Our e-commerce warehouse pickers push hand trolleys all shift, and half their walking is to the packing bench and back.
We want a person-following picking cart: a self-driving load carrier with a flat fixed deck.

1. Carry 200 kg in stacked 600 × 400 mm totes, deck edge no higher than 400 mm. The load's centre may lie 100 mm ahead of or behind the middle.
2. Follow a picker at 1 m/s, then drive alone to the bench or charger.
3. Start fully loaded up a 3% slope. Floors are indoor concrete, dusty in places, with smooth humps and hollows of 10 mm.
4. Turn on the spot in a 1.2 m aisle. At most 1,000 mm long, 750 wide and 1,450 high.
5. Run an 8-hour shift on one charge, at 100 W on average.
6. Fit our charging docks: two flat horizontal contacts, 13 mm between centres, their middle 88 mm above the floor.
7. Meet ISO 3691-4. It must notice an empty pallet (144 mm high) and a person lying down (200 mm).
8. The picker reads tasks standing up. Two emergency stops, 0.7 to 1.1 m above the floor.
9. People lean on things: 200 N at the highest solid point of the laden cart, and a foot resting on anything low that sticks out, 250 N.
10. One person can push a dead cart away. Empty mass under 90 kg. The battery comes out from above with hand tools.
11. 200 carts a year, at a unit cost of about €9,500 and no more than €15,000 of dedicated tooling.
12. The maker is a mid-size equipment builder with its own fabrication, machining and assembly, and regular suppliers of castings, mouldings, forgings, extrusions, printed plastics, rubber, electronics and coatings.

**Design reasoning**

## How hard the wheels must push

I budget 70 kg for the cart. The sum of the pieces is nearer 76, so I size for 276 kg, or 2,708 N. Starting up 3% at 0.5 m/s², with 2% rolling resistance, takes 276 × (0.20 + 0.50 + 0.29) = 273 N, or 10.2 Nm at each 150 mm wheel. I take friction on dusty concrete as 0.42, so the drive wheels must carry 650 N together. That decides the layout.

| Choice | Alternative | Why it loses |
|---|---|---|
| Drive wheel and rear caster on a rocker | Drive wheels pressed down by springs | 650 N on the drive wheels leaves 95 N of the empty cart's 745 N on four casters |
| Right-angle gearbox | In-line gearmotor | Motor, brake and encoder are 114 mm long before any gearbox; from hanger to battery there are 93 |
| Tube frame under the deck | Deck posts on the base plate | Wheel and gearbox openings leave a neck 224 mm wide in the plate |
| Scanner behind a slot in the skirt | Scanner on the mast | A level beam up there passes over a pallet and a lying person |
| Rolled steel skirt | Moulded shell | A mould this size would take most of the tooling money |

## Rockers that turn payload into grip

Two drive wheels at mid-length let the cart turn on the spot. The body stands on two front casters and two pivots. Each pivot lies 135 mm behind the drive axle; the trailing rear caster touches down 299 mm behind it. The drive wheel gets (299 − 135) / 299 = 55% of the pivot's load. With the load centred, the drive wheels carry about 930 N and grip with 390 N.

Each rocker swings 5.5° both ways, 13 mm at the wheel. A 10 mm hump under both drive wheels uses about 2.7°; with 10 mm hollows under the casters too, it uses practically all 5.5°. A 26 N spring over the rear caster only stops rattling, and rubber ends the swing.

The pivot blocks are located on the base plate by one round dowel and one diamond pin each. The diamond pin takes up pitch error between separately made pieces and still fixes direction.

## Drive within 93 mm

A 0.64 Nm motor through 20:1 at 88% gives 11 Nm, against 10.2 needed. At 3,000 rpm the cart runs at 1.18 m/s. The motor points rearward and 22.5° up; lying level, its 60 mm body would reach 1 mm into the base plate.

The brake gives 1.3 × 20 = 26 Nm, or 347 N at the tyre. That exceeds the tyre's grip of 195 N, so the floor sets the stopping distance.

With the load 100 mm rearward a wheel carries about 610 N, 33 mm outboard of the nearer bearing's middle. A sideways skid adds 256 N at 75 mm. Together they bend the 20 mm shaft with 39 Nm, or 50 MPa. Tripled by the sharp shoulder that is 150, half of the 300 or so that even unhardened 42CrMo4 endures in rotating bending.

## Keeping 200 kg off the base plate

The frame's posts stand over the front casters and on the pivot blocks, so the payload bypasses the base plate, which carries battery, electronics, bumper and cover. Half the payload as a point midway on one 25 × 25 × 2 rail gives 981 × 420 / 4 = 103 Nm, or 82 MPa; midway on a cross tube, 510 mm between the rails, it gives 125 Nm, or 100 MPa. S235 yields at 235. The inner cross tubes leave 265 mm between them, so the 256 mm battery lifts straight out.

## What stands above the deck

A folded and rolled sheet mast puts the screen's middle about 1,015 mm up and the stop buttons at 867 and 890. A 200 N pull at the head's top, 1,139 mm up, puts 163 Nm into the mast's foot. Its front bolts sit only 28 mm ahead of the column's rear wall. A 4 mm plate there would see about 280 MPa, too near the 355 at which S355 yields. The foot is therefore 5 mm of S355, which brings it to 280 × (4/5)² = 179 MPa.

ISO 13850 asks for red stop buttons on yellow, and the head is orange. The front button therefore sits on a yellow panel, and the side button on a yellow plate that its nut clamps.

## Seeing and stopping

The scan plane is 136 mm up, under a pallet's top. A safety relay stops the cart without the computer, by cutting brake current, driver torque and two contactors. On the level, with the load centred, the cart needs about 1.18 × 0.15 + 1.18² / (2 × 1.41) = 0.67 m; weight shifting forward adds to that. The protective field reaches 1.65 m at full speed. Six ultrasonic modules and a soft bumper edge catch some of what the scanner misses.

## Materials at 200 a year

| Pieces | Material | Process, and what it asks |
|---|---|---|
| Base plate | 5052, 6 mm | Laser; one jig for drilling, reaming and tapping |
| Ribs | 6061 bar | Saw and mill; half laps |
| Deck frame | S235 tube | Saw square, weld; vents where both ends close |
| Hangers, pivot blocks | 6061 | Mill; critical bores in one set-up |
| Carriers | 6061, 20 mm | Laser, ream, tap |
| Shafts, pins | 42CrMo4 | Turn; bearing seats in one chucking |
| Skirt | DC01, 1.5 mm | Laser, roll; 12 mm flats between radii |
| Band rim | 6063 | Extrude, bend, age |
| Mast | DC01 and S355 | Laser, roll, weld |
| Bumper | 304 | Laser, roll, bend |
| Bezel, stop panel, stop plate | PETG | Print face down; no mould |

Motors, gearboxes, brakes, casters, tyres, battery, drivers and safety devices are bought.

## Cables, assembly, service

Long leads lie in two ducts under the frame. Motor, brake and encoder leads hang in slack loops so that the rockers can swing. A quarter-turn handle lifts both brakes through Bowden cables, bent no tighter than 50 mm in radius.

Rockers, trays, frame, mast and cover are built on the bench. Ribs, port and bumper are screwed to the base plate from below. Then come rockers, trays, frame, front casters, mast, harness, battery, cover and deck. To reach the battery, remove six deck screws, disconnect its leads and undo two straps.

## Check against the brief

1. **Load and deck:** rim 355 mm high against 400, totes fit lengthwise: met. With the load 100 mm ahead, grip is about 276 N against 273: to be tested.
2. **Speed:** 1.18 m/s against 1, met. Following and driving alone: to be tested; their software isn't in the model yet.
3. **Slope and floor:** starting takes 10.2 Nm of a 30 Nm peak, climbing on 5.1 of 11, met with the load centred; humps and hollows: to be tested. On a twisted floor one front caster may hang or, with the load ahead, a drive wheel may lose part of its grip; how far the frame must twist to prevent it is to be worked out before release. Laden on dust, sharp edges above roughly 2 mm must be taken rolling.
4. **Size:** 877 × 674 × 1,290 mm within 1,000 × 750 × 1,450, turning in about 925 of 1,200: met.
5. **Shift:** 25.6 V × 40 Ah / 100 W = 10 h, met with a new battery; at 80% of its capacity 8.2 h remain, and by 78% it must be replaced.
6. **Dock:** contacts at 88 mm, 13 mm apart: met. They lie 7 mm inside the skirt's outer face, so docking is to be tested.
7. **ISO 3691-4:** pallet missed on humps, the rest to be tested. The beam passes only 8 mm under a pallet's top, so 0.3° of pitch loses it at 1.6 m; a 10 mm hump under the front casters gives 1.5° and, with 13 mm of rise at the scanner itself, lifts the beam by 55 mm there. At 191 mm it then meets a lying person by only 9. Downhill with the load forward I estimate a stop of 1.5 m, just 0.15 inside the field: a longer field or a top speed nearer 1 m/s must be settled first.
8. **Screen and stops:** stops at 867 and 890 mm, within 700 to 1,100: met; the screen's reading angle is to be tested. Colour met: both caps are red on yellow.
9. **Leaning:** about 179 MPa in the 5 mm S355 mast foot, if 35 mm of its width works; plate and weld are to be tested. Missed with the load 100 mm rearward: a rearward pull of 200 N puts 213 Nm about the pivots, against an estimated 190 that hold the front casters down, so the cart settles back on its rubber stops. The empty cart tips forward at about 145 N. A foot on a bumper arm gives 90 MPa, where 304 yields at about 210; the corners are to be tested.
10. **Handling:** about 76 kg, to be weighed. Battery access: met. Push force with the brakes lifted: to be tested.
11. **Cost:** not costed; quotes are still needed against €9,500 a cart and €15,000 of tooling. Laser-cut, rolled and printed pieces serve it; the rim's extrusion die, simple cutting dies, and drilling and welding jigs are the main dedicated tools.
12. **Maker:** sheet, tube and machined pieces suit its own shops; rim, prints, rubber, boards and coatings suit its suppliers: met.

The rocker's price is a sensitive tail. With 200 kg centred more than about 198 mm behind the middle, the tail comes down on its rubber stops; starting uphill, I estimate 155 mm.

## What comes next

Neither of these is in the model that follows yet, and both hold up its release:

1. Set the pivots further back, until 200 N no longer tips the laden cart, and the front casters further ahead, to win back grip and hold the empty cart too. Grip, length, turning circle and sideways tipping are then to be worked out.
2. Hang the scanner head down, make room for it in the control tray and lower the slot, so that the beam runs above the bumper edge's 74 mm and below 144 − 55 = 89; upright on the base plate it would still be 113 mm up. So low it meets a pallet's blocks instead of its top boards, which is to be tested on the open sides.

design.py (build123d, millimetres) builds the pieces and their assembly, and ends with product, the parts list, where each made piece names the folder of its shop programs. Its other words: bodies: what moves as one, the first standing still; joins: how the copies of a body hold; joints: a tree, each at 0 in the pose drawn; stops: copies that meet at the end of a range; couples: gears, screws, belts and cables; rolls: how it runs on the floor; springs: their two ends; cables: drawn only; order: each copy with the way it comes from, and how far; show: about six seconds of the product at work; along: threaded on before the wire is fixed; carries: the load of its use; yearly: how many are made in a year; spec: the ratings, loads, sizes and flows of such a product; drives: what moves each axis; tools: tool points with their payload. Part 1 of 3:

FILE: design.py
"""Person-following warehouse picking cart: 200 kg deck, two front casters, two rockers with a drive wheel and a rear caster each, and a sensor mast at the front (+y)."""
from functools import cache
from math import asin, atan2, cos, degrees, hypot, radians, sin, sqrt, tan

from build123d import *


# Plan of the body: straight sides, arched ends, round corners
WIDTH, LENGTH = 600, 840
END_R, CORNER_R = 440, 60
ROLL_FLAT = 12  # the rolls need a flat between two radii
END_ANGLE = degrees(asin((WIDTH / 2 - CORNER_R) / hypot(END_R - CORNER_R, ROLL_FLAT)) - atan2(ROLL_FLAT, END_R - CORNER_R))
END_CENTRE = LENGTH / 2 - END_R
CORNER_X = WIDTH / 2 - CORNER_R
CORNER_Y = END_CENTRE + (END_R - CORNER_R) * cos(radians(END_ANGLE)) - ROLL_FLAT * sin(radians(END_ANGLE))

# Skirt, band and deck; an inset is measured inward from the skirt's outside
SKIRT_Z, BAND_Z, RIM_Z, DECK_Z = 40, 260, 355, 347
SKIRT_T, RING_T, RING_INSET = 1.5, 2, 20
TAB_W, TAB_L, TAB_T, TAB_HOLE = 50, 29, 4, 23  # the tabs pass the frame when the cover is lifted, and their screws stand clear of the ring
BAND_INSET, RUBBER_T = 5, 3
BAND_W = 12  # a section bends to four times its depth
RIM_WEB, RIM_TOP, RIM_LIP, RIM_FOOT, RIM_R = 2.5, 4, 12, 6, 3
BAND_SCREW_INSET = 13
DECK_T, DECK_GAP, DECK_SINK = 4, 2.5, 11.2
DECK_INSET = BAND_INSET + BAND_W + DECK_GAP
GRID, GROOVE_W, CROSS_GROOVE_W, GROOVE_DEPTH = 30, 12, 3, 0.6
DECK_SCREWS = [(x, y) for x in (225, -225) for y in (-210, 0, 210)]
FINGER_X, FINGER_R = 70, 20  # two notches to lift the deck by, behind the rear rim
PORT_W, PORT_H, PORT_Z = 146, 42, 88
SONAR_X, SONAR_Z, SONAR_SIDE_Y, SONAR_SIDE_Z = 188, 148, -235, 165
SONAR_PITCH, SONAR_D, SONAR_EARS = 24, 10, 54
SONAR_PLATE = (76, 24, 4)
SONAR_FRONT_X, SONAR_FRONT_Z = 90, 190  # the two front beams overlap on the centre line
SCAN_Z, SCAN_SLOT, SCAN_ANGLE, SCANNER_Y = 136, 24, 29, 374  # low enough for a pallet (144) and a lying person (200, ISO 3691-4)
EDGE_LEAD_Z = 56

# Main switch and brake release, each sunk behind an opening in the left side
SWITCH_Y, SWITCH_Z, RELEASE_Z, SWITCH_INSET, SWITCH_OPENING = 170, 105, 180, 24.5, 60
SWITCH_BRACKET_W, SWITCH_BRACKET_T, SWITCH_FOOT, SWITCH_TOP, SWITCH_SCREWS = 76, 4, 52, 215, (56, 41)
SWITCH_BODY, PANEL_HOLE = (46, 46, 30), 22.3  # IEC 60947-5-1 mounting hole
RELEASE_TURN, DRUM_D, RELEASE_OUTLETS = 90, 14, (-22, -10)  # the right and the left brake's cable, behind the bracket
BOWDEN_D, BOWDEN_R = 5, 50  # the steel sheath, and its tightest bend

# Front bumper
BUMPER_END, BUMPER_GAP, BUMPER_T, BUMPER_H = 200, 13, 4, 32
EDGE_W, EDGE_H = 20, 36
ARM_W, ARM_REACH, ARM_HOLES = 50, 42, (16, 32)

# Base plate and ribs
BASE_T, BASE_INSET = 6, 3
BASE_TOP = SKIRT_Z + BASE_T
RIB_H, CROSS_RIB_W, CROSS_RIB_L, CROSS_RIB_Y, LONG_RIB_W, LONG_RIB_L, LONG_RIB_X = 20, 28, 360, 115, 12, 776, 68
RIB_TOP = BASE_TOP + RIB_H
LAP_PLAY, LEAD_NOTCH = 0.8, (20, 8)  # the laps take extruded bar at its largest, EN 755-5
LONG_RIB_SCREWS, CROSS_RIB_SCREWS = (-300, -200, 0, 200, 300), (-150, -35, 35, 150)
WHEEL_NOTCH, GEARBOX_NOTCH = (180, 156), (112, 110)  # inner x and length
HANGER_NOTCH, HANGER_NOTCH_R = 108, 3  # how far behind the axle the hanger may dip into the plate

# Casters
CASTER_X, CASTER_Y, CASTER_H = 175, 275, 100
CASTER_D, CASTER_W, CASTER_TRAIL, SWIVEL_R, ROCKING_R = 75, 30, 24, 66, 70
CASTER_PLATE, CASTER_HOLES = (95, 70, 4), (75, 45)
POCKET_T, POCKET_W, POCKET_SPAN, POCKET_L, POCKET_HOLES = 4, 76, 134, 194, (174, 40)

# Deck frame
TUBE, TUBE_WALL, POST_WALL, TUBE_INNER_R, VENT_D = 25, 2, 3, 0.5, 4
RAIL_X, INNER_CROSS_Y = 255, 145
FRAME_TOP = DECK_Z - DECK_T
FRAME_UNDER = FRAME_TOP - TUBE
FOOT_T, SEAT_T, SEAT_INSET = 8, 6, 24
POST_Z = CASTER_H + POCKET_T + FOOT_T
LUG_W, LUG_L, LUG_T = 24, 28, 6
OUTRIGGER_L, OUTRIGGERS = 70, [(140, 1), (-140, 1), (140, -1), (0, -1), (-140, -1)]  # x and end; they carry the deck's arched ends
WELD_NUT_HOLE = 10.5  # for the collar of DIN 929 M8
DUCT, DUCT_X = (40, 2 * INNER_CROSS_Y + TUBE, 40), 145

# Rockers. The body stands on the front casters and on two pivots; each pivot's load goes 55% to the drive wheel before it and 45% to
# the caster behind it. The drive wheels so carry 235 N empty and 930 N (34%) laden, and all six wheels stay down at the ends of a ramp of 1 in 8.
WHEEL_X, WHEEL_D, WHEEL_W = 250, 150, 40
AXLE_Z = WHEEL_D / 2
PIVOT_Y, SWING = -135, 5.5  # level with the axle; 13 mm each way at the wheel
HANGER_X, HANGER_W, HANGER_T, HANGER_TAIL, HANGER_R, HANGER_CORNER = 226, 82, 38, 35, 9, 4
HANGER_H = 2 * (CASTER_H - AXLE_Z)
GEARBOX_X, ROCKER_X = HANGER_X - HANGER_T, HANGER_X - HANGER_T / 2
HANGER_BOLTS, HANGER_DOWELS, BOLT_THREAD = (-95, -159), (-80, -110), 17
DOWEL_L, DOWEL_DEPTH, DOWEL_PILOT, DOWEL_FIT = 20, 10, 5.8, (5.98, 6.02)  # pressed into hanger and block, sliding in carrier and base plate
DIAMOND_D, DIAMOND_LAND, DIAMOND_ANGLE = 5.98, 1, 60  # of each pair, the pin farther from the pivot has a diamond head, which takes up the error of pitch
CARRIER_W, CARRIER_T, CARRIER_NOSE, CARRIER_NECK = 34, 20, -69, -190
BUSH_BORE, BUSH_D, BUSH_L, BUSH_FLANGE, BUSH_SINK, END_PLAY = 25, 28, 16, (35, 1.5), (37, 3), 0.2
PIN_D, PIN_HEAD, END_WASHER_D, END_WASHER_T, END_THREAD = 20, (34, 4), 27.5, 4, 17
JOURNAL_L = HANGER_T - BUSH_SINK[1] + 2 * BUSH_FLANGE[1] + END_PLAY
BLOCK_X = HANGER_X + BUSH_FLANGE[1]  # the pivot block's inboard face
BLOCK_W, BLOCK_L, BLOCK_H, BLOCK_NOSE = 2 * (RAIL_X - BLOCK_X), 98, POST_Z - FOOT_T - BASE_TOP, 39
BLOCK_SCREWS, BLOCK_DOWELS, BLOCK_CBORE, BLOCK_THREAD = (36, (31, -51)), (27, -47), 9, 14  # along the block, from the pivot
PIVOT_FOOT_L, PIVOT_FOOT_HOLES = 66, (40, 48)

# A light spring over each rear caster keeps the rocker from rattling, and rubber ends the swing both ways; a load on the tail comes down on it
POST_Y, POST_D, STOP_D, STOP_T, STOP_BORE = -195, 25, 25, 4, 6
SPRING_Z = CASTER_H + CARRIER_T
SPRING_D, SPRING_WIRE, SPRING_COILS, SPRING_FREE, SPRING_L = 32, 2.2, 7, 80, 60  # 1.3 N/mm, 26 N as fitted
SLEEVE_D, SLEEVE_FLANGE, SLEEVE_SPIGOT, SLEEVE_PILOT, STEM_D = 34, 3, (18.5, 15), (27, 6), 15
SPRING_POST_Z = SPRING_Z + SPRING_L + SLEEVE_FLANGE


def swung(z, y, angle):
    """How high a level face of the rocker stands over the place y, with the drive wheel swung up by this angle."""
    return AXLE_Z + (z - AXLE_Z) / cos(radians(angle)) + (y - PIVOT_Y) * tan(radians(angle))


POST_L = round(swung(CASTER_H, POST_Y - STOP_D / 2, SWING)) - STOP_T - BASE_TOP
SLEEVE_L = SPRING_POST_Z - round(swung(SPRING_Z + STOP_T, -CASTER_Y - STEM_D / 2, -SWING))

# Wheel bearings and drive. The outer rings lie between a lip and a circlip, the inner rings between a shoulder and a circlip;
# the gearbox touches neither, and its hollow shaft floats on the key.
BEARING_BORE, BEARING_D, BEARING_W, SPACER_L, SPACER_RIB = 20, 42, 12, 6, (34.5, 3)  # 6004-2RS
STACK_L = 2 * BEARING_W + SPACER_L
BORE_CLIP, BORE_GROOVE = (36.5, 1.75), (44.5, 1.85)  # DIN 472 42: diameter and width of ring and groove
SHAFT_CLIP, SHAFT_GROOVE = (23.4, 1.2), (19, 1.3)  # DIN 471 20
HANGER_LIP, LIP_D, CBORE_D, HANGER_CBORE = 3, 36, 11, 14
GEARBOX_D, GEARBOX_W, GEARBOX_NECK, GEARBOX_PCD, GEARBOX_PILOT, RATIO, TILT = 80, 68, 85, 64, 2.5, 20, 22.5
SHOULDER_X = HANGER_X - HANGER_LIP
SHAFT_L, SHOULDER_D, SHOULDER_L, FLANGE_D, FLANGE_T, SPIGOT_D, SPIGOT_L = 103, 25, 13, 48, 10, 22, 8
KEY_W, KEY_L, KEY_DEPTH, KEY_AT = 6, 40, 3.5, 72  # DIN 6885 A
RIM_D, RIM_WALL, WEB_T, WHEEL_PCD, WHEEL_SCREWS = 125, 6, 10, 38, 8
WEB_X = SHOULDER_X + SHOULDER_L + FLANGE_T
RIM_FIT, RIM_STOP_D, RIM_STOP_T = 0.1, 129, 2  # the tyre's steel band is pressed over a knurl, up to a shoulder
LIGHT_D, LIGHT_PCD, LIGHT_HOLES = 22, 82, 6
MOTOR_W, MOTOR_L, MOTOR_PCD, MOTOR_PILOT, MOTOR_SHAFT, MOTOR_FLANGE = 60, 70, 70, 50, 14, 7
BRAKE_D, BRAKE_L, BRAKE_PCD, ENCODER_D, ENCODER_L, ENCODER_PCD, TAIL_D = 56, 24, 48, 34, 20, 40, 8
LEVER_X, LEVER_TIP, LEVER_Z, LEVER_L, LEVER_W, LEVER_T, LEVER_TURN = 29.5, 20, 18, 58, 9, 2.5, 10  # the brake's hand release

# Battery and trays
BATTERY, BATTERY_HANDLE = (190, 256, 165), (110, 25, 32)
SHEET_T, PAD, PAD_R = 2, (180, 25, 4), 3
BATTERY_Z = RIB_TOP + SHEET_T + PAD[2]
BATTERY_TOP = BATTERY_Z + BATTERY[2]
STRAP_X, STRAP_T, BATTERY_SCREW_Y = 111, 3, 70
FOAM_T, FOAM_SQUEEZE = 10, 3
STRAP = (2 * STRAP_X + 20, BATTERY[0] + 2, BATTERY_TOP + FOAM_T - FOAM_SQUEEZE - RIB_TOP)  # length, inside span and height
TRAY_Y, TRAY_L, TRAY_LIP, TRAY_SCREWS, TRAY_SPACER = 140, 205, 16, (148, 337), 55
POWER_TRAY_W, CONTROL_TRAY_W = 240, 250  # the frame's feet pass them on the way down
TRAY_Z = RIB_TOP + TRAY_SPACER
TRAY_TOP = TRAY_Z + SHEET_T
DRIVER, DRIVER_AT, DRIVER_HOLES = (72, 118, 34), [(76, -215), (-76, -215)], (48, 108)
CONTACTOR_AT, CONTACTOR_EARS = [(-12, -305), (-80, -305)], 54
FUSE_BOX_AT, FUSE_BOX_EARS = (68, -305), 80
RELAY_AT, DIN_L, DIN_HOLES = (0, -197), 66, 46
RESISTOR, RESISTOR_AT, RESISTOR_EARS = (28, 16, 15), (0, -264), 40
CONVERTER, CONVERTER_AT, CONVERTER_EARS = (108, 60, 25), (195, 170), 118
COMPUTER, COMPUTER_AT, COMPUTER_HOLES = (100, 150, 45), (-70, 242), (70, 162)
BOARD, BOARD_HOLES, STANDOFF_L = (110, 85, 1.6), (102, 77), 10
CONTROL_BOARD_AT, POWER_BOARD_AT = (62, 288), (62, 197)
BOARD_Z = TRAY_Z + STANDOFF_L
IMU_EARS = 52
SCANNER_BASE, SCANNER_HEAD, SCANNER_PLANE, SCANNER_HOLES = (80, 80, 48), (70, 47), 67, (44, 36)
BRACKET_T, BRACKET_W, BRACKET_SCREWS = SCAN_Z - SCANNER_PLANE - RIB_TOP, 56, (359, 379)
PORT_BLOCK, PORT_BACK, PORT_SCREWS, PORT_THREAD = (160, 68), -392, (100, -402), 17
RECESS, RECESS_Y = (90, 26), -413
CONTACT, CONTACT_PITCH, CONTACT_SCREWS = (70, 8, 6), 13, 50

# Plugs on the two boards, about each board's middle
POWER_PLUGS = {"24V in": (-40, -32), "converter": (-16, -32), "computer": (-46, 12), "logic": (46, 12)}
CONTROL_PLUGS = {"5V in": (38, -36), "sonar 1": (21, -36), "sonar 2": (4, -36), "sonar 3": (-13, -36), "sonar 4": (-30, -36),
                 "sonar 5": (38, 36), "light": (26, 36), "sounder": (15, 36), "stop": (-5, 36), "sonar 6": (-32, 36),
                 "computer": (-48, 18), "inertial": (-48, 0), "edge": (-48, -18), "drivers": (48, 20), "battery": (48, 4), "relay": (48, -17)}

# Mast
MAST_Y, MAST_DEPTH, MAST_T = 340, 44, 1.5
MAST_FOOT_T, MAST_FOOT_W, MAST_FOOT_Y = 5, 232, 312
MAST_BOLTS = [(60, 328), (-60, 328), (104, 368), (-104, 368)]  # their heads clear the weld round the column
MAST_Z = FRAME_UNDER + MAST_FOOT_T
WAIST_W, WAIST_Z, HEAD_W, HEAD_Z, CREASE_Z = 134, 575, 180, 810, 925
WAIST_R = ((HEAD_Z - WAIST_Z) ** 2 + ((HEAD_W - WAIST_W) / 2) ** 2) / (HEAD_W - WAIST_W)
HEAD_L, HEAD_LEAN, HEAD_DEPTH = 210, 6, 26
BUSHING_D, BUSHING_Y = 32, MAST_Y + MAST_DEPTH / 2
COVER_W, COVER_L, COVER_Z, COVER_R, WINDOW = 72, 340, 533, 12, (38, 284)
COVER_SCREWS = [(0, -158), (0, 158), (28, 0), (-28, 0)]
PANEL_T, PANEL_WALL, PANEL_FACE, BOSS_D = 20, 2.5, 3, 10
BAR_W, BAR_T, BAR_X, BAR_Z, BAR_UP = 12, 4, 74, (820, 914), 12
TOP_SCREWS, TOP_SCREW_UP = (-60, 0, 60), 190  # "up" is along the leaning head, from its crease
CAMERA, CAMERA_UP, CAMERA_SCREWS = (124, 29, 40), 168, 95
SCREEN, SCREEN_UP, SCREEN_EARS = (165, 105, 10), 86, (140, 116)
STOP_Z, STOP_RIB_X, STOP_RIB_T, RESET_X, SOUNDER_X = 867, 25, 4, -48, 48
TIE_MOUNT_Z = (450, 640)
SIDE_STOP_Z, BUTTON_HOLE, LIGHT_Z, LIGHT_L, SIDE_Y = 890, 16.2, 872, 96, 13.5
STOP_PLATE = (60, 24, 2)  # yellow, behind the side stop button (ISO 13850)
ANTENNA_X, ANTENNA_Y, ANTENNA_BASE, ANTENNA_L, ANTENNA_KNUCKLE = 72, 14, 32, 155, 30

CLEAR = {3: 3.4, 4: 4.5, 5: 5.5, 6: 6.6, 8: 9}  # clearance holes, ISO 273
PITCH = {3: 0.5, 4: 0.7, 5: 0.8, 6: 1, 8: 1.25}
LEAD_IN = 0.8
UP, DOWN = (0, 0, 1), (0, 0, -1)
ON = (Align.CENTER, Align.CENTER, Align.MIN)
UNDER = (Align.CENTER, Align.CENTER, Align.MAX)
CUT = Mode.SUBTRACT


def plan(inset):
    """The body's outline from above."""
    with BuildSketch() as outline:
        with BuildLine():
            end = CenterArc((0, END_CENTRE), END_R - inset, 90 - END_ANGLE, 2 * END_ANGLE)
            right = CenterArc((CORNER_X, CORNER_Y), CORNER_R - inset, 0, 90 - END_ANGLE)
            left = CenterArc((-CORNER_X, CORNER_Y), CORNER_R - inset, 90 + END_ANGLE, 90 - END_ANGLE)
            Line(right @ 1, end @ 0)
            Line(end @ 1, left @ 0)
            mirror(about=Plane.XZ)
            for side in (1, -1):
                Line((side * (WIDTH / 2 - inset), CORNER_Y), (side * (WIDTH / 2 - inset), -CORNER_Y))
        make_face()
    return outline.sketch


def ring(outer, inner):
    """The strip of the plan between two insets."""
    return plan(outer) - plan(inner)


def folded(points, t, r):
    """The section of a bent sheet: the points run along one face, and the metal lies to their left."""
    points = [Vector(p) for p in points]
    ways = [(b - a).normalized() for a, b in zip(points, points[1:])]
    lefts = [Vector(-w.Y, w.X) for w in ways]
    others = [p + (a + b) * (t / (1 + a.dot(b))) for p, a, b in zip(points, lefts[:1] + lefts, lefts + lefts[-1:])]
    with BuildSketch() as section:
        Polygon(*points, *others[::-1], align=None)
        for corner, other, a, b in zip(points[1:], others[1:], ways, ways[1:]):
            radii = (r + t, r) if a.cross(b).Z > 0 else (r, r + t)
            for at, radius in zip((corner, other), radii):
                fillet(section.vertices().sort_by_distance(at)[0], radius)
    return section.sketch


def grid(across, along, at=(0, 0)):
    """The four corners of a hole pattern."""
    return [(at[0] + i * across / 2, at[1] + j * along / 2) for i in (1, -1) for j in (1, -1)]


def pair(across, at=(0, 0)):
    return [(at[0] + i * across / 2, at[1]) for i in (1, -1)]


def circle(pcd, count, start=0):
    return [(pcd / 2 * cos(radians(start + k * 360 / count)), pcd / 2 * sin(radians(start + k * 360 / count))) for k in range(count)]


def on_end(x, end):
    """A place on the floor under the front (1) or rear (-1) wall: x runs along the wall and y inward."""
    return Rot(0, 0, 90 - 90 * end) * Pos(0, END_CENTRE) * Rot(0, 0, -end * degrees(asin(x / END_R))) * Pos(0, END_R) * Rot(0, 0, 180)


def on_side(y, side):
    """The same under the right (1) or left (-1) wall."""
    return Pos(side * WIDTH / 2, y) * Rot(0, 0, 90 * side)


def sag(width, radius):
    """How far a flat piece stands off the middle of a hollow wall."""
    return radius - sqrt(radius ** 2 - width ** 2 / 4)


def mast_half_width(z):
    return WAIST_W / 2 + sag(2 * (z - WAIST_Z), WAIST_R)


def spots(places, y=0):
    return [tuple((place * Pos(0, y)).position)[:2] for place in places]


INWARD = Rot(-90, 0, 0)  # turns z from upright to +y
OUTWARD = Rot(90, 0, 0)  # turns z to -y, and y upright
SIDE_TABS = [on_side(y, s) * Pos(0, SKIRT_T) for s in (1, -1) for y in (-245, 105)]
END_TABS = [on_end(x, e) * Pos(0, SKIRT_T) for e, across in ((1, 400), (-1, 224)) for x, _ in pair(across)]
TABS = SIDE_TABS + END_TABS
ARMS = [on_side(BUMPER_END + ARM_W / 2, s) for s in (1, -1)] + [on_end(x, 1) * Pos(0, sag(ARM_W, END_R + BUMPER_GAP)) for x in (150, -150)]
BAND_SCREWS = spots([on_side(y, s) for s in (1, -1) for y in (-150, 150)] + [on_end(x, e) for e in (1, -1) for x in (-60, 60)], BAND_SCREW_INSET)
SONAR_WALLS = [on_side(SONAR_SIDE_Y, 1) * Pos(0, 0, SONAR_SIDE_Z), on_end(SONAR_X, -1) * Pos(0, 0, SONAR_Z), on_end(-SONAR_X, -1) * Pos(0, 0, SONAR_Z),
               on_side(SONAR_SIDE_Y, -1) * Pos(0, 0, SONAR_SIDE_Z), *[on_end(x, 1) * Pos(0, 0, SONAR_FRONT_Z) for x, _ in pair(2 * SONAR_FRONT_X)]]
SONARS = [wall * Pos(0, SKIRT_T + (0 if k in (0, 3) else sag(SONAR_PLATE[0], END_R - SKIRT_T))) * INWARD for k, wall in enumerate(SONAR_WALLS)]
CASTERS = grid(2 * CASTER_X, 2 * CASTER_Y)
FRONT_CASTERS, REAR_CASTERS = CASTERS[::2], CASTERS[1::2]
RIB_SCREWS = [(x, y) for x in (LONG_RIB_X, -LONG_RIB_X) for y in LONG_RIB_SCREWS] + [(x, y) for y in (CROSS_RIB_Y, -CROSS_RIB_Y) for x in CROSS_RIB_SCREWS]
PILLARS = pair(2 * ROCKER_X, (0, POST_Y))
PIVOTS, PIVOT_POSTS = pair(2 * RAIL_X, (0, PIVOT_Y)), pair(2 * RAIL_X, (0, -INNER_CROSS_Y))
BLOCK_HOLES = [p for y in BLOCK_SCREWS[1] for p in pair(BLOCK_SCREWS[0], (0, y))]
BLOCK_FEET = [(x + dx, y + dy) for x, y in PIVOTS for dx, dy in BLOCK_HOLES]
BLOCK_PINS = [(x, y + dy) for x, y in PIVOTS for dy in BLOCK_DOWELS]
POCKET_SCREWS = [p for at in FRONT_CASTERS for p in grid(*POCKET_HOLES, at)]
ARM_SCREWS = [p for inset in ARM_HOLES for p in spots(ARMS, inset)]
SWITCH_WALL = on_side(SWITCH_Y, -1)
SWITCH_FEET = spots([SWITCH_WALL * Pos(*p) for p in pair(SWITCH_SCREWS[0])], SWITCH_SCREWS[1])
TRAY_POSTS = [(x, e * y) for e in (-1, 1) for x in (LONG_RIB_X, -LONG_RIB_X) for y in TRAY_SCREWS]
BRACKET_FEET = [(x, y) for x in (LONG_RIB_X, -LONG_RIB_X) for y in BRACKET_SCREWS]
POWER_TRAY_NUTS = ([p for at in DRIVER_AT for p in grid(*DRIVER_HOLES, at)] + [p for at in CONTACTOR_AT for p in pair(CONTACTOR_EARS, at)]
                   + pair(FUSE_BOX_EARS, FUSE_BOX_AT) + pair(RESISTOR_EARS, RESISTOR_AT) + pair(DIN_HOLES, RELAY_AT))
CONTROL_TRAY_NUTS = grid(*COMPUTER_HOLES, COMPUTER_AT)
STANDOFFS = grid(*BOARD_HOLES, CONTROL_BOARD_AT) + grid(*BOARD_HOLES, POWER_BOARD_AT)
CLINCH_HOLE, STANDOFF_HOLE = 5.4, 4.2  # M4 nut, M3 standoff
HEAD = Pos(0, 0, CREASE_Z - HEAD_Z) * Rot(HEAD_LEAN, 0, 0)  # the leaning part, seen from the head's lower rear edge


# ---------------------------------------------------------------- chassis

def make_base_plate():
    with BuildPart() as plate:
        extrude(plan(BASE_INSET), BASE_T, dir=UP)
        with BuildSketch() as openings:
            for inner, length in (WHEEL_NOTCH, GEARBOX_NOTCH):
                with Locations(*pair(2 * inner + WIDTH / 2)):
                    RectangleRounded(WIDTH / 2, length, 10)
            with Locations(*pair(WHEEL_NOTCH[0] + BLOCK_X)):
                RectangleRounded(BLOCK_X - WHEEL_NOTCH[0], HANGER_NOTCH, HANGER_NOTCH_R, align=(Align.CENTER, Align.MAX))
            for casters, radius in ((FRONT_CASTERS, SWIVEL_R), (REAR_CASTERS, ROCKING_R)):
                with Locations(*casters):
                    Circle(radius)
        extrude(amount=BASE_T, mode=CUT)
        with Locations(*RIB_SCREWS, *pair(PORT_SCREWS[0], (0, PORT_SCREWS[1]))):
            Hole(CLEAR[6] / 2)
        with Locations(*PILLARS):
            Hole(CLEAR[8] / 2)
        with Locations(*BLOCK_PINS):
            Hole(DOWEL_FIT[1] / 2)
        for thread, points in ((6, POCKET_SCREWS + BLOCK_FEET), (5, ARM_SCREWS + SWITCH_FEET),
                               (4, pair(IMU_EARS) + pair(CONVERTER_EARS, CONVERTER_AT) + spots(TABS, TAB_HOLE))):
            with Locations(*points):
                Hole(thread / 2)
    return plate.part


def seat(d, depth):
    """The cutter for a round seat below z = 0, with its lead-in."""
    with BuildPart() as cutter:
        Cylinder(d / 2, depth, align=UNDER)
        Cone(d / 2, d / 2 + 0.5, 0.5, align=UNDER)
    return cutter.part


def make_cross_rib():
    """Carries the battery straps; the long ribs drop into its half laps."""
    with BuildPart() as rib:
        Box(CROSS_RIB_L, CROSS_RIB_W, RIB_H, align=UNDER)
        with Locations(*pair(2 * LONG_RIB_X)):
            Box(LONG_RIB_W + LAP_PLAY, CROSS_RIB_W, RIB_H / 2 + LAP_PLAY, align=UNDER, mode=CUT)
        Box(LEAD_NOTCH[0], CROSS_RIB_W, LEAD_NOTCH[1], align=UNDER, mode=CUT)
        with Locations(*[(x, 0) for x in CROSS_RIB_SCREWS], *pair(2 * STRAP_X)):
            Hole(6 / 2)
    return rib.part


def make_long_rib():
    with BuildPart() as rib:
        Box(LONG_RIB_W, LONG_RIB_L, RIB_H, align=ON)
        with Locations((0, CROSS_RIB_Y), (0, -CROSS_RIB_Y)):
            Box(LONG_RIB_W, CROSS_RIB_W + LAP_PLAY, RIB_H / 2, align=ON, mode=CUT)
        with Locations(*[(0, y) for y in LONG_RIB_SCREWS]):
            Hole(6 / 2)
        with Locations(*[(0, e * y) for e in (1, -1) for y in (*TRAY_SCREWS, BATTERY_SCREW_Y)], *[(0, y) for y in BRACKET_SCREWS]):
            Hole(5 / 2)
    return rib.part


def hat(length, span, height, t):
    """A top-hat section on y = 0, by its inside span and height."""
    return folded([(-length / 2, 0), (-span / 2, 0), (-span / 2, height), (span / 2, height), (span / 2, 0), (length / 2, 0)], t, t)


def make_caster_pocket():
    with BuildPart() as pocket:
        extrude(Plane.XZ * hat(POCKET_L, POCKET_SPAN, CASTER_H - BASE_TOP, POCKET_T), POCKET_W / 2, both=True)
        fillet(pocket.edges().filter_by(Axis.Z).filter_by(lambda e: abs(e.center().X) > POCKET_L / 2 - 1), 6)
        with Locations(*grid(*CASTER_HOLES)):
            Hole(CLEAR[8] / 2)
        with Locations(*grid(*POCKET_HOLES)):
            Hole(CLEAR[6] / 2)
    return pocket.part


def square_tube(length, wall, vent):
    with BuildPart() as tube:
        with BuildSketch():
            RectangleRounded(TUBE, TUBE, TUBE_INNER_R + wall)
            RectangleRounded(TUBE - 2 * wall, TUBE - 2 * wall, TUBE_INNER_R, mode=CUT)
        extrude(amount=length / 2, both=True)
        if vent:  # welding shuts both ends
            with Locations(Pos(0, -TUBE / 2) * OUTWARD):
                Hole(VENT_D / 2, TUBE / 2)
    return tube.part


def make_frame_rail():
    return square_tube(2 * CASTER_Y + TUBE, TUBE_WALL, False)


def make_cross_tube():
    return square_tube(2 * RAIL_X - TUBE, TUBE_WALL, True)


def make_outrigger():
    return square_tube(OUTRIGGER_L, TUBE_WALL, False)


def make_frame_post():
    return square_tube(FRAME_UNDER - POST_Z, POST_WALL, True)


def make_spring_post():
    return square_tube(FRAME_UNDER - SPRING_POST_Z, POST_WALL, False)


def make_pivot_foot():
    with BuildPart() as foot:
        with BuildSketch():
            RectangleRounded(BLOCK_W, PIVOT_FOOT_L, 5)
        extrude(amount=FOOT_T)
        with Locations(*grid(*PIVOT_FOOT_HOLES)):
            Hole(CLEAR[6] / 2)
    return foot.part


def make_post_foot():
    with BuildPart() as foot:
        with BuildSketch():
            RectangleRounded(*CASTER_PLATE[:2], 8)
        extrude(amount=FOOT_T)
        with Locations(*grid(*CASTER_HOLES)):
            Hole(8 / 2)
    return foot.part


def make_deck_lug():
    root = RAIL_X - TUBE / 2 - DECK_SCREWS[0][0]
    with BuildPart() as lug:
        with BuildSketch() as outline:
            with Locations((root, 0)):
                Rectangle(LUG_L, LUG_W, align=(Align.MAX, Align.CENTER))
            fillet(outline.vertices().group_by(Axis.X)[0], 8)
        extrude(amount=-LUG_T)
        Hole(5 / 2)
    return lug.part


def make_mast_seat():
    rear, half = CASTER_Y - TUBE / 2, CASTER_X - TUBE / 2
    with BuildPart() as plate:
        with BuildSketch():
            Polygon((-half, rear), (half, rear), (half, rear + TUBE), (MAST_FOOT_W / 2, 370), (MAST_FOOT_W / 2, LENGTH / 2),
                    (-MAST_FOOT_W / 2, LENGTH / 2), (-MAST_FOOT_W / 2, 370), (-half, rear + TUBE), align=None)
            add(plan(SEAT_INSET), mode=Mode.INTERSECT)
            with Locations((0, BUSHING_Y)):
                Circle(BUSHING_D / 2 + 3, mode=CUT)
        extrude(amount=SEAT_T, dir=DOWN)
        with Locations(*MAST_BOLTS):
            Hole(WELD_NUT_HOLE / 2)
    return plate.part


# ---------------------------------------------------------------- rockers and wheels

def blind(d, depth):
    """The cutter for a blind tapped hole below z = 0: the thread, and the core hole three pitches deeper."""
    with BuildPart() as cutter:
        Cylinder(d / 2, depth, align=UNDER)
        Cylinder(round(d - PITCH[d] + 0.001, 1) / 2, depth + 3 * PITCH[d], align=UNDER)
    return cutter.part


def dowel_hole(depth):
    """The cutter for a dowel's press seat below z = 0: reamed, and drilled a little deeper."""
    with BuildPart() as cutter:
        Cylinder(DOWEL_FIT[0] / 2, depth, align=UNDER)
        Cylinder(DOWEL_PILOT / 2, depth + 2, align=UNDER)
    return cutter.part


def make_support_post():
    """Stands under the carrier and ends its swing."""
    with BuildPart() as post:
        Cylinder(POST_D / 2, POST_L, align=ON)
        chamfer(post.edges().filter_by(GeomType.CIRCLE), 0.3)
        with Locations(Rot(180, 0, 0)):
            add(blind(8, BOLT_THREAD), mode=CUT)
    return post.part


def make_pivot_block():
    """z = 0 stands on the base plate, under the middle of the pin's bore; the frame stands on its top."""
    with BuildPart() as block:
        with Locations((0, BLOCK_NOSE)):
            Box(BLOCK_W, BLOCK_L, BLOCK_H, align=(Align.CENTER, Align.MAX, Align.MIN))
        with Locations(*[Pos(side * BLOCK_W / 2, 0, AXLE_Z - BASE_TOP) * Rot(0, 90 * side, 0) for side in (1, -1)]):
            add(seat(PIN_D, BLOCK_W / 2), mode=CUT)
        with Locations((0, 0, BLOCK_H)):
            with Locations(*BLOCK_HOLES):
                CounterBoreHole(CLEAR[6] / 2, CBORE_D / 2, BLOCK_CBORE)
            with Locations(*grid(*PIVOT_FOOT_HOLES, (0, -INNER_CROSS_Y - PIVOT_Y))):
                add(blind(6, BLOCK_THREAD), mode=CUT)
        with Locations(*[Pos(0, y) * Rot(180, 0, 0) for y in BLOCK_DOWELS]):
            add(dowel_hole(DOWEL_L - BASE_T), mode=CUT)
    return block.part


PIN_STEPS = [(PIN_HEAD[0], -JOURNAL_L - PIN_HEAD[1]), (BUSH_BORE - 0.04, -JOURNAL_L), (PIN_D - 0.03, 0)]  # diameter, and where it begins
PIN_END = BLOCK_W - 1


def stepped(steps, end):
    """A shaft along z, from the diameter and the start of each step."""
    with BuildPart() as shaft:
        for (d, start), stop in zip(steps, [z for _, z in steps[1:]] + [end]):
            with Locations((0, 0, start)):
                Cylinder(d / 2, stop - start, align=ON)
    return shaft.part


def make_pivot_pin():
    """z = 0 is the shoulder that the end screw draws against the block; the hanger turns on the journal behind it."""
    with BuildPart() as pin:
        add(stepped(PIN_STEPS, PIN_END))
        rims = pin.edges().filter_by(GeomType.CIRCLE).group_by(Axis.Z)
        chamfer([*rims[0], rims[-2].sort_by(SortBy.RADIUS)[-1], *rims[-1]], 0.5)
        with Locations((0, 0, PIN_END)):
            add(blind(8, END_THREAD), mode=CUT)
    return pin.part


def make_carrier():
    """The rocker's tail, from the hanger's top to the rear caster; z = 0 is its middle, and the left one is turned over."""
    inner, outer = ROCKER_X - CARRIER_W / 2, ROCKER_X + CARRIER_W / 2
    side, front, rear = CASTER_X - CASTER_PLATE[0] / 2, -CASTER_Y + CASTER_PLATE[1] / 2, -CASTER_Y - CASTER_PLATE[1] / 2
    with BuildPart() as arm:
        with BuildSketch() as outline:
            Polygon((outer, CARRIER_NOSE), (inner, CARRIER_NOSE), (inner, CARRIER_NECK), (side, front + 5), (side, rear), (outer, rear), align=None)
            fillet(outline.vertices().filter_by(lambda v: v.Y == CARRIER_NECK), 40)
            fillet(outline.vertices().filter_by(lambda v: v.Y == CARRIER_NOSE or v.Y < front + 6), 6)
        extrude(amount=CARRIER_T / 2, both=True)
        for d, points in ((CLEAR[8], [(ROCKER_X, y) for y in HANGER_BOLTS]), (DOWEL_FIT[1], [(ROCKER_X, y) for y in HANGER_DOWELS]),
                          (8, grid(*CASTER_HOLES, REAR_CASTERS[0]))):
            with Locations(*points):
                Hole(d / 2)
    return arm.part


BORE_GROOVE_Z = HANGER_T - HANGER_LIP - STACK_L - BORE_GROOVE[1]


def make_hanger():
    """The rocker's head, about the wheel's axis: z = 0 is the gearbox's face, +z is outboard and +x ahead. Both edges are alike, so it serves either side."""
    with BuildPart() as hanger:
        with BuildSketch() as outline:
            Circle(HANGER_W / 2)
            Rectangle(HANGER_TAIL - PIVOT_Y, HANGER_H, align=(Align.MAX, Align.CENTER))
            fillet(outline.vertices().filter_by(lambda v: -HANGER_W / 2 < v.X < 0), HANGER_R)
            chamfer(outline.vertices().group_by(Axis.X)[0], HANGER_CORNER)
        extrude(amount=HANGER_T)
        with Locations(Rot(180, 0, 0)):
            add(seat(BEARING_D, HANGER_T - HANGER_LIP), mode=CUT)
            Hole(LIP_D / 2)
        with Locations((0, 0, BORE_GROOVE_Z)):
            Cylinder(BORE_GROOVE[0] / 2, BORE_GROOVE[1], align=ON, mode=CUT)
        with Locations(*[(x, y, HANGER_T) for x, y in circle(GEARBOX_PCD, 4, 45)]):
            CounterBoreHole(CLEAR[6] / 2, CBORE_D / 2, HANGER_CBORE)
        with Locations((PIVOT_Y, 0)):
            Cylinder(BUSH_SINK[0] / 2, BUSH_SINK[1], align=ON, mode=CUT)
            with Locations(Pos(0, 0, BUSH_SINK[1]) * Rot(180, 0, 0), Pos(0, 0, HANGER_T)):
                add(seat(BUSH_D, HANGER_T / 2), mode=CUT)
        with Locations(*[Pos(0, edge * HANGER_H / 2, HANGER_T / 2) * Rot(-90 * edge, 0, 0) for edge in (1, -1)]):
            with Locations(*[(y, 0) for y in HANGER_BOLTS]):
                add(blind(8, BOLT_THREAD), mode=CUT)
            with Locations(*[(y, 0) for y in HANGER_DOWELS]):
                add(dowel_hole(DOWEL_DEPTH), mode=CUT)
    return hanger.part


SHAFT_STEPS = [(BEARING_BORE - 0.02, -SHAFT_L), (BEARING_BORE + 0.01, -STACK_L), (SHOULDER_D, 0),
               (FLANGE_D, SHOULDER_L), (SPIGOT_D - 0.03, SHOULDER_L + FLANGE_T)]  # diameter, and where it begins


def make_wheel_shaft():
    """z = 0 is the shoulder on the outer bearing. Slip fit in the gearbox, k5 in the bearings, a spigot for the wheel."""
    with BuildPart() as shaft:
        add(stepped(SHAFT_STEPS, SHOULDER_L + FLANGE_T + SPIGOT_L))
        rims = shaft.edges().filter_by(GeomType.CIRCLE)
        chamfer([*rims.group_by(Axis.Z)[0], *rims.group_by(Axis.Z)[-1], *rims.group_by(SortBy.RADIUS)[-1]], LEAD_IN)
        add(tube(SHOULDER_D, SHAFT_GROOVE[0], -STACK_L - SHAFT_GROOVE[1], -STACK_L), mode=CUT)
        with BuildSketch(Plane.YZ.offset(BEARING_BORE / 2 - KEY_DEPTH)):
            with Locations((0, -KEY_AT)):
                SlotOverall(KEY_L, KEY_W, rotation=90)
        extrude(amount=KEY_W, mode=CUT)
        with Locations(*[(x, y, SHOULDER_L + FLANGE_T) for x, y in circle(WHEEL_PCD, WHEEL_SCREWS)]):
            Hole(5 / 2, FLANGE_T)
    return shaft.part


WEB_OFFSET = WEB_X - WHEEL_X


def make_wheel():
    """About its middle; the web's inner face lies on the shaft's flange."""
    with BuildPart() as wheel:
        Cylinder((RIM_D + RIM_FIT) / 2, WHEEL_W)
        chamfer(wheel.edges().sort_by(Axis.Z)[0], LEAD_IN)
        with Locations((0, 0, WHEEL_W / 2)):
            Cylinder(RIM_STOP_D / 2, RIM_STOP_T, align=ON)
        with Locations(Pos(0, 0, WEB_OFFSET + WEB_T), Pos(0, 0, WEB_OFFSET) * Rot(180, 0, 0)):
            Cylinder(RIM_D / 2 - RIM_WALL, WHEEL_W, align=ON, mode=CUT)
        Hole(SPIGOT_D / 2)
        rims = wheel.edges().filter_by(GeomType.CIRCLE).group_by(SortBy.RADIUS)
        chamfer([*rims[0], rims[-1].sort_by(Axis.Z)[-1]], LEAD_IN)
        with Locations(*circle(LIGHT_PCD, LIGHT_HOLES)):
            Hole(LIGHT_D / 2)
        with Locations(*circle(WHEEL_PCD, WHEEL_SCREWS)):
            Hole(CLEAR[5] / 2)
    return wheel.part


def collar(d, bore, length):
    with BuildPart() as part:
        Cylinder(d / 2, length, align=ON)
        chamfer(part.edges().filter_by(GeomType.CIRCLE), 0.3)
        Hole(bore / 2)
    return part.part


SPACER_BORE = BEARING_BORE + 0.2


def make_inner_spacer():
    """Its rib centres it in the outer spacer until the shaft comes."""
    with BuildPart() as spacer:
        with Locations((0, 0, SPACER_L / 2)):
            Cylinder(SHOULDER_D / 2, SPACER_L)
            Cylinder(SPACER_RIB[0] / 2, SPACER_RIB[1])
        Hole(SPACER_BORE / 2)
        chamfer(spacer.edges().filter_by(GeomType.CIRCLE).group_by(SortBy.RADIUS)[0], 0.5)
    return spacer.part


def make_outer_spacer():
    return collar(BEARING_D - 0.2, LIP_D, SPACER_L)


def make_end_washer():
    return collar(END_WASHER_D, 8.5, END_WASHER_T)


def make_spring():
    with BuildPart() as spring:
        Cylinder(SPRING_D / 2, SPRING_L, align=ON)
        Hole(SPRING_D / 2 - SPRING_WIRE)
    return spring.part


def make_stop_sleeve():
    """z = 0 lies on the spring post's end, with the spigot in its tube; the flange seats the spring and the stem ends the swing."""
    with BuildPart() as sleeve:
        add(stepped([(STEM_D, -SLEEVE_L), (SLEEVE_PILOT[0], -SLEEVE_FLANGE - SLEEVE_PILOT[1]), (SLEEVE_D, -SLEEVE_FLANGE), (SLEEVE_SPIGOT[0], 0)], SLEEVE_SPIGOT[1]))
        rims = sleeve.edges().filter_by(GeomType.CIRCLE).group_by(Axis.Z)
        chamfer([*rims[0], rims[1].sort_by(SortBy.RADIUS)[-1]], LEAD_IN)
        chamfer(sleeve.edges().sort_by(Axis.Z)[-1], 2)
    return sleeve.part


def make_stop_washer():
    with BuildPart() as washer:
        Cylinder(STOP_D / 2, STOP_T, align=ON)
        Hole(STOP_BORE / 2)
    return washer.part


# ---------------------------------------------------------------- battery, trays and port

def channel(width, lip, t):
    """A U section on y = 0, by its outside sizes."""
    return folded([(-width / 2, lip), (-width / 2, 0), (width / 2, 0), (width / 2, lip)], t, t)


def make_battery_tray():
    with BuildPart() as tray:
        extrude(Plane.YZ * channel(BATTERY[1] + 2 + 2 * SHEET_T, 25, SHEET_T), BATTERY[0] / 2 - 2, both=True)
        with BuildSketch():
            RectangleRounded(104, 170, 15)
        extrude(amount=SHEET_T, mode=CUT)
        with Locations(*grid(2 * LONG_RIB_X, 2 * BATTERY_SCREW_Y)):
            Hole(CLEAR[5] / 2)
    return tray.part


def make_battery_strap():
    with BuildPart() as strap:
        extrude(Plane.XZ * hat(*STRAP, STRAP_T), PAD[1] / 2, both=True)
        with Locations(*pair(2 * STRAP_X)):
            Hole(CLEAR[6] / 2)
    return strap.part


def soft_pad(t):
    with BuildPart() as pad:
        with BuildSketch():
            RectangleRounded(*PAD[:2], PAD_R)
        extrude(amount=t)
    return pad.part


def make_battery_pad():
    return soft_pad(PAD[2])


def make_strap_foam():  # drawn free; the strap squeezes it by 30%
    return soft_pad(FOAM_T)


def make_switch_bracket():
    """y = 0 is the skirt's outside and z = 0 the base plate's top; a notch keys each unit."""
    web, t = SWITCH_INSET - SWITCH_BRACKET_T, SWITCH_BRACKET_T
    with BuildPart() as bracket:
        extrude(Plane.YZ * folded([(web, SWITCH_TOP - BASE_TOP), (web, 0), (SWITCH_FOOT, 0)], t, 1.25 * t), SWITCH_BRACKET_W / 2, both=True)
        with BuildSketch(Plane.XZ.offset(-SWITCH_INSET)):
            with Locations((0, SWITCH_Z - BASE_TOP), (0, RELEASE_Z - BASE_TOP)):
                Circle(PANEL_HOLE / 2)
                Rectangle(3.2, 13, align=(Align.CENTER, Align.MIN))
        extrude(amount=t, mode=CUT)
        with Locations(*pair(SWITCH_SCREWS[0], (0, SWITCH_SCREWS[1]))):
            Hole(CLEAR[5] / 2)
    return bracket.part


def tray(width, end, nuts, standoffs):
    with BuildPart() as part:
        extrude(Plane.XZ.offset(-end * (TRAY_Y + TRAY_L / 2)) * channel(width, TRAY_LIP, SHEET_T), TRAY_L / 2, both=True)
        for points, d in (([p for p in TRAY_POSTS if p[1] * end > 0], CLEAR[5]), (nuts, CLINCH_HOLE), (standoffs, STANDOFF_HOLE)):
            if points:
                with Locations(*points):
                    Hole(d / 2)
    return part.part


def make_power_tray():  # it spreads the drivers' heat
    return tray(POWER_TRAY_W, -1, POWER_TRAY_NUTS, [])


def make_control_tray():
    with BuildPart() as part:
        add(tray(CONTROL_TRAY_W, 1, CONTROL_TRAY_NUTS, STANDOFFS))
        with Locations((0, SCANNER_Y)):
            Hole(SCANNER_HEAD[0] / 2 + 3)
    return part.part


def make_scanner_bracket():
    with BuildPart() as bracket:
        with BuildSketch():
            RectangleRounded(2 * LONG_RIB_X + 20, BRACKET_W, 8)
        extrude(amount=BRACKET_T)
        with Locations(*[(x, y - SCANNER_Y) for x, y in BRACKET_FEET]):
            Hole(CLEAR[5] / 2)
        with Locations(*grid(*SCANNER_HOLES)):
            Hole(CLEAR[4] / 2)
    return bracket.part


def bare_board():
    with BuildPart() as board:
        with BuildSketch():
            RectangleRounded(*BOARD[:2], 3)
            with Locations(*grid(*BOARD_HOLES)):
                Circle(3.2 / 2, mode=CUT)
        extrude(amount=BOARD[2])
    return board.part


def make_power_board():
    return bare_board()


def make_control_board():
    return bare_board()


CONTACT_Z = [PORT_Z + CONTACT_PITCH / 2, PORT_Z - CONTACT_PITCH / 2]
CONTACT_BACK = RECESS_Y + CONTACT[2]
CONTACT_SLOT = (CONTACT[0] + CONTACT[1] + 1, CONTACT[1] + 0.4)


def make_port_block():
    """Stands on the base plate right behind the skirt's oval window; the two contacts lie in its recess."""
    with BuildPart() as block:
        with BuildSketch():
            with Locations((0, PORT_BACK)):
                Rectangle(PORT_BLOCK[0], 40, align=(Align.CENTER, Align.MAX))
            add(plan(BASE_INSET), mode=Mode.INTERSECT)
        extrude(amount=PORT_BLOCK[1], dir=UP)
        with BuildSketch(Plane.XZ.offset(-RECESS_Y)):
            with Locations((0, PORT_Z - BASE_TOP)):
                SlotOverall(*RECESS)
        extrude(amount=10, mode=CUT)
        with BuildSketch(Plane.XZ.offset(-CONTACT_BACK)):
            with Locations(*[(0, z - BASE_TOP) for z in CONTACT_Z]):
                SlotOverall(*CONTACT_SLOT)
        extrude(amount=CONTACT[2], mode=CUT)
        with Locations(*[Pos(x, PORT_BACK, z - BASE_TOP) * INWARD for z in CONTACT_Z for x, _ in pair(CONTACT_SCREWS)]):
            Hole(CLEAR[4] / 2)
        with Locations(*[Pos(x, y) * Rot(180, 0, 0) for x, y in pair(PORT_SCREWS[0], (0, PORT_SCREWS[1]))]):
            add(blind(6, PORT_THREAD), mode=CUT)
    return block.part


def make_contact():
    with BuildPart() as bar:
        Box(*CONTACT, align=ON)
        with Locations(*pair(CONTACT_SCREWS)):
            Hole(4 / 2)
    return bar.part

# ---------------------------------------------------------------- skirt, band, deck and bumper

def make_skirt():
    """One rolled strip, butt welded at the middle of the left side."""
    with BuildPart() as skirt:
        extrude(ring(0, SKIRT_T), BAND_Z - SKIRT_Z, dir=UP)
        with BuildSketch(Plane.XZ.offset(LENGTH / 2 - 15)):
            with Locations((0, PORT_Z - SKIRT_Z)):
                SlotOverall(PORT_W, PORT_H)
        extrude(amount=20, mode=CUT)
        walls = Pos(0, 0, -SKIRT_Z)
        with Locations(*[walls * wall * INWARD * Pos(*p) for wall in SONAR_WALLS for p in pair(SONAR_PITCH)]):
            Cylinder(SONAR_D / 2 + 0.5, 10, mode=CUT)
        # the scanner's slot, the openings of main switch and brake release, and a keyhole that lets the safety edge's lead out
        ends = [walls * on_end(s * END_R * sin(radians(SCAN_ANGLE)), 1) * Pos(0, 0, SCAN_Z) for s in (1, -1)]
        with BuildSketch(Plane(ends[0] * Rot(0, 90, 0))):
            Rectangle(SCAN_SLOT, 10)
        revolve(axis=Axis((0, END_CENTRE, 0), UP), revolution_arc=2 * SCAN_ANGLE, mode=CUT)
        with Locations(*[end * INWARD for end in ends]):
            Cylinder(SCAN_SLOT / 2, 14, mode=CUT)
        with Locations(*[walls * SWITCH_WALL * Pos(0, 0, z) * INWARD for z in (SWITCH_Z, RELEASE_Z)]):
            Cylinder(SWITCH_OPENING / 2, 10, mode=CUT)
        with Locations(walls * on_end(0, 1) * Pos(0, 0, EDGE_LEAD_Z) * INWARD):
            Cylinder(8 / 2, 10, mode=CUT)
            Box(5, EDGE_LEAD_Z, 10, align=(Align.CENTER, Align.MIN, Align.CENTER), mode=CUT)
    return skirt.part


def make_skirt_ring():
    with BuildPart() as flange:
        extrude(ring(SKIRT_T, RING_INSET), RING_T, dir=DOWN)
        with Locations(*BAND_SCREWS):
            Hole(CLEAR[4] / 2)
    return flange.part


def skirt_tab(wall):
    """Its root lies on a straight wall, or on a hollow one of this radius."""
    with BuildPart() as tab:
        with BuildSketch() as outline:
            Rectangle(TAB_W, TAB_L, align=(Align.CENTER, Align.MIN))
            fillet(outline.vertices().group_by(Axis.Y)[-1], 6)
            if wall:
                with Locations((0, wall)):
                    Circle(wall, mode=Mode.INTERSECT)
        extrude(amount=TAB_T)
        with Locations((0, TAB_HOLE)):
            Hole(CLEAR[4] / 2)
    return tab.part


def make_side_tab():
    return skirt_tab(None)


def make_end_tab():
    return skirt_tab(END_R - SKIRT_T)


def make_sonar_plate():
    with BuildPart() as plate:
        Box(*SONAR_PLATE, align=ON)
        with Locations(*pair(SONAR_PITCH)):
            Hole(SONAR_D / 2 + 0.25)
        with Locations(*pair(SONAR_EARS)):
            Hole(3 / 2)
    return plate.part


def make_band_rim():
    """An extruded section bent round the deck: a foot, a web behind the rubber, and a rounded top with a lip; its ends are butt welded."""
    height, web, inner = RIM_Z - BAND_Z, BAND_INSET + RUBBER_T, BAND_INSET + BAND_W
    with BuildPart() as rim:
        extrude(Pos(0, 0, height) * ring(BAND_INSET, inner), RIM_TOP, dir=DOWN)
        fillet(rim.edges().group_by(Axis.Z)[-1], RIM_R)
        extrude(Pos(0, 0, height - RIM_TOP) * ring(inner - RIM_WEB, inner), RIM_LIP - RIM_TOP, dir=DOWN)
        extrude(ring(web, web + RIM_WEB), height - RIM_TOP, dir=UP)
        extrude(ring(web, inner), RIM_FOOT, dir=UP)
        with Locations(*[(x, y, RIM_FOOT) for x, y in BAND_SCREWS]):
            Hole(4 / 2, RIM_FOOT)
    return rim.part


def make_band_rubber():
    with BuildPart() as rubber:
        extrude(ring(BAND_INSET, BAND_INSET + RUBBER_T), RIM_Z - RIM_TOP - BAND_Z, dir=UP)
    return rubber.part


GROOVES = [k * GRID for k in range(-9, 10)]
CROSS_GROOVES = [(k + 0.5) * GRID for k in range(-13, 13)]


def make_deck_plate():
    """Tread plate: wide grooves lengthwise and fine ones across; it is notched round the mast."""
    with BuildPart() as deck:
        with BuildSketch():
            add(plan(DECK_INSET))
            with Locations((0, MAST_Y - DECK_GAP)):
                RectangleRounded(2 * (mast_half_width(FRAME_TOP) + DECK_GAP), 100, 2, align=(Align.CENTER, Align.MIN), mode=CUT)
            with Locations(*spots([on_end(x, -1) for x, _ in pair(2 * FINGER_X)], DECK_INSET - DECK_GAP)):
                Circle(FINGER_R, mode=CUT)
        extrude(amount=DECK_T, dir=DOWN)
        with Locations(*DECK_SCREWS):
            CounterSinkHole(CLEAR[5] / 2, DECK_SINK / 2, DECK_T, 90)
        with BuildSketch():
            Rectangle(WIDTH + GRID, LENGTH + GRID)
            with GridLocations(GRID, GRID, len(GROOVES) + 1, len(CROSS_GROOVES) + 1):
                Rectangle(GRID - GROOVE_W, GRID - CROSS_GROOVE_W, mode=CUT)
        extrude(amount=-GROOVE_DEPTH, mode=CUT)
    return deck.part


def nose(outer, inner):
    """The front part of a ring outside the skirt."""
    with BuildSketch() as front:
        add(ring(-outer, -inner))
        with Locations((0, BUMPER_END)):
            Rectangle(2 * WIDTH, LENGTH, align=(Align.CENTER, Align.MIN), mode=Mode.INTERSECT)
    return front.sketch


def make_bumper_strip():
    with BuildPart() as strip:
        extrude(nose(BUMPER_GAP + BUMPER_T, BUMPER_GAP), BUMPER_H, dir=UP)
        with Locations(Pos(0, LENGTH / 2 + BUMPER_GAP, EDGE_LEAD_Z - SKIRT_Z) * INWARD):
            Cylinder(8 / 2, 10, mode=CUT)
    return strip.part


def make_bumper_arm():
    """Passes under the skirt; y = 0 is the skirt's outside and z = 0 the base plate's underside."""
    with BuildPart() as arm:
        extrude(Plane.YZ * folded([(-BUMPER_GAP, BUMPER_H - 4), (-BUMPER_GAP, -BUMPER_T), (ARM_REACH, -BUMPER_T)], BUMPER_T, 1.25 * BUMPER_T), ARM_W / 2, both=True)
        with Locations(*[(0, y) for y in ARM_HOLES]):
            Hole(CLEAR[5] / 2)
    return arm.part


# ---------------------------------------------------------------- mast

def make_mast_foot():
    with BuildPart() as foot:
        with BuildSketch() as outline:
            with Locations((0, MAST_FOOT_Y)):
                Rectangle(MAST_FOOT_W, LENGTH, align=(Align.CENTER, Align.MIN))
            add(plan(SEAT_INSET), mode=Mode.INTERSECT)
            fillet(outline.vertices(), 6)
        extrude(amount=MAST_FOOT_T, dir=UP)
        with Locations(*MAST_BOLTS):
            Hole(CLEAR[8] / 2)
        with Locations((0, BUSHING_Y)):
            Hole(BUSHING_D / 2)
    return foot.part


def waisted():
    """The column's face, with y at its height above the floor."""
    with BuildSketch() as face:
        with BuildLine():
            side = ThreePointArc(*[(mast_half_width(z), z) for z in (MAST_Z, WAIST_Z, HEAD_Z)])
            mirror(side, Plane.YZ)
            for end in (side @ 0, side @ 1):
                Line(end, (-end.X, end.Y))
        make_face()
    return face.sketch


def make_mast_front():
    with BuildPart() as plate:
        extrude(waisted(), MAST_T, dir=DOWN)
    return plate.part


def make_mast_back():
    with BuildPart() as plate:
        extrude(waisted(), MAST_T, dir=DOWN)
        with BuildSketch():
            with Locations((0, COVER_Z)):
                RectangleRounded(*WINDOW, 10)
        extrude(amount=-MAST_T, mode=CUT)
        with Locations(*[(x, COVER_Z + z) for x, z in COVER_SCREWS]):
            Hole(CLINCH_HOLE / 2)
    return plate.part


def make_mast_side():
    """Rolled to the waist, about the waist's middle; y is upright. A short flat at the foot leads it into the rolls."""
    with BuildPart() as strip:
        with BuildSketch():
            with BuildLine():
                low = degrees(asin((WAIST_Z - MAST_Z - ROLL_FLAT) / (WAIST_R + MAST_T)))
                high = degrees(asin((HEAD_Z - WAIST_Z) / (WAIST_R + MAST_T)))
                arcs = [CenterArc((WAIST_R, 0), r, 180 - high, high + low) for r in (WAIST_R, WAIST_R + MAST_T)]
                tips = [arc @ 1 + (arc % 1) * (ROLL_FLAT / cos(radians(low))) for arc in arcs]
                Polyline(arcs[0] @ 1, *tips, arcs[1] @ 1)
                Line(arcs[0] @ 0, arcs[1] @ 0)
            make_face()
        extrude(amount=MAST_DEPTH / 2 - MAST_T, both=True)
    return strip.part


def make_cable_cover():
    with BuildPart() as cover:
        with BuildSketch():
            RectangleRounded(COVER_W, COVER_L, COVER_R)
        extrude(amount=MAST_T)
        with Locations(*COVER_SCREWS):
            Hole(CLEAR[4] / 2)
    return cover.part


def head_point(depth, up):
    """A point of the leaning part, in the head's side view."""
    return tuple((HEAD * Pos(0, depth, up)).position)[1:]


def make_head_back():
    """Rear wall and top of the head in one piece; the origin is its lower rear edge."""
    with BuildPart() as back:
        extrude(Plane.YZ * folded([head_point(HEAD_DEPTH, HEAD_L), head_point(0, HEAD_L), head_point(0, 0), (0, 0)], MAST_T, MAST_T), HEAD_W / 2 - MAST_T, both=True)
        screws = [(x, TOP_SCREW_UP) for x in TOP_SCREWS] + pair(CAMERA_SCREWS, (0, CAMERA_UP))
        with Locations(*[HEAD * OUTWARD * Pos(*p) for p in screws]):
            Hole(CLEAR[4] / 2, 2 * MAST_T)
        with Locations(*[HEAD * Pos(x, ANTENNA_Y, HEAD_L) for x in (ANTENNA_X, -ANTENNA_X)]):
            Hole(6.5 / 2, 2 * MAST_T)
    return back.part


MITRE = HEAD_DEPTH * tan(radians(HEAD_LEAN / 2))


def head_side(hole, z):
    with BuildPart() as side:
        with BuildSketch() as outline:
            Polygon((0, 0), (HEAD_DEPTH, 0), head_point(HEAD_DEPTH, -MITRE), head_point(HEAD_DEPTH, HEAD_L), head_point(0, HEAD_L), head_point(0, 0), align=None)
            fillet(outline.vertices().sort_by(Axis.X)[0], 2 * MAST_T)
            with Locations((SIDE_Y, z - HEAD_Z)):
                Circle(hole / 2, mode=CUT)
        extrude(amount=MAST_T / 2, both=True)
    return side.part


def make_head_side_right():
    return head_side(7, LIGHT_Z)


def make_head_side_left():
    return head_side(BUTTON_HOLE, SIDE_STOP_Z)


def make_head_bar():
    with BuildPart() as bar:
        Box(HEAD_W - 2 * MAST_T, BAR_W, BAR_T, align=ON)
        with Locations(*pair(2 * BAR_X)):
            Hole(4 / 2)
    return bar.part


def panel(low, high, screws):
    """A shallow cover that lies on its face at z = 0, with y upright and a boss round each screw."""
    with BuildPart() as cover:
        with Locations((0, (low + high) / 2)):
            Box(HEAD_W, high - low, PANEL_T, align=ON)
        chamfer(cover.edges().group_by(Axis.Z)[0], 2)
        with Locations((0, (low + high) / 2, PANEL_FACE)):
            Box(HEAD_W - 2 * PANEL_WALL, high - low - 2 * PANEL_WALL, PANEL_T, align=ON, mode=CUT)
        with Locations(*screws):
            Cylinder(BOSS_D / 2, PANEL_T, align=ON)
            Hole(CLEAR[4] / 2)
    return cover.part
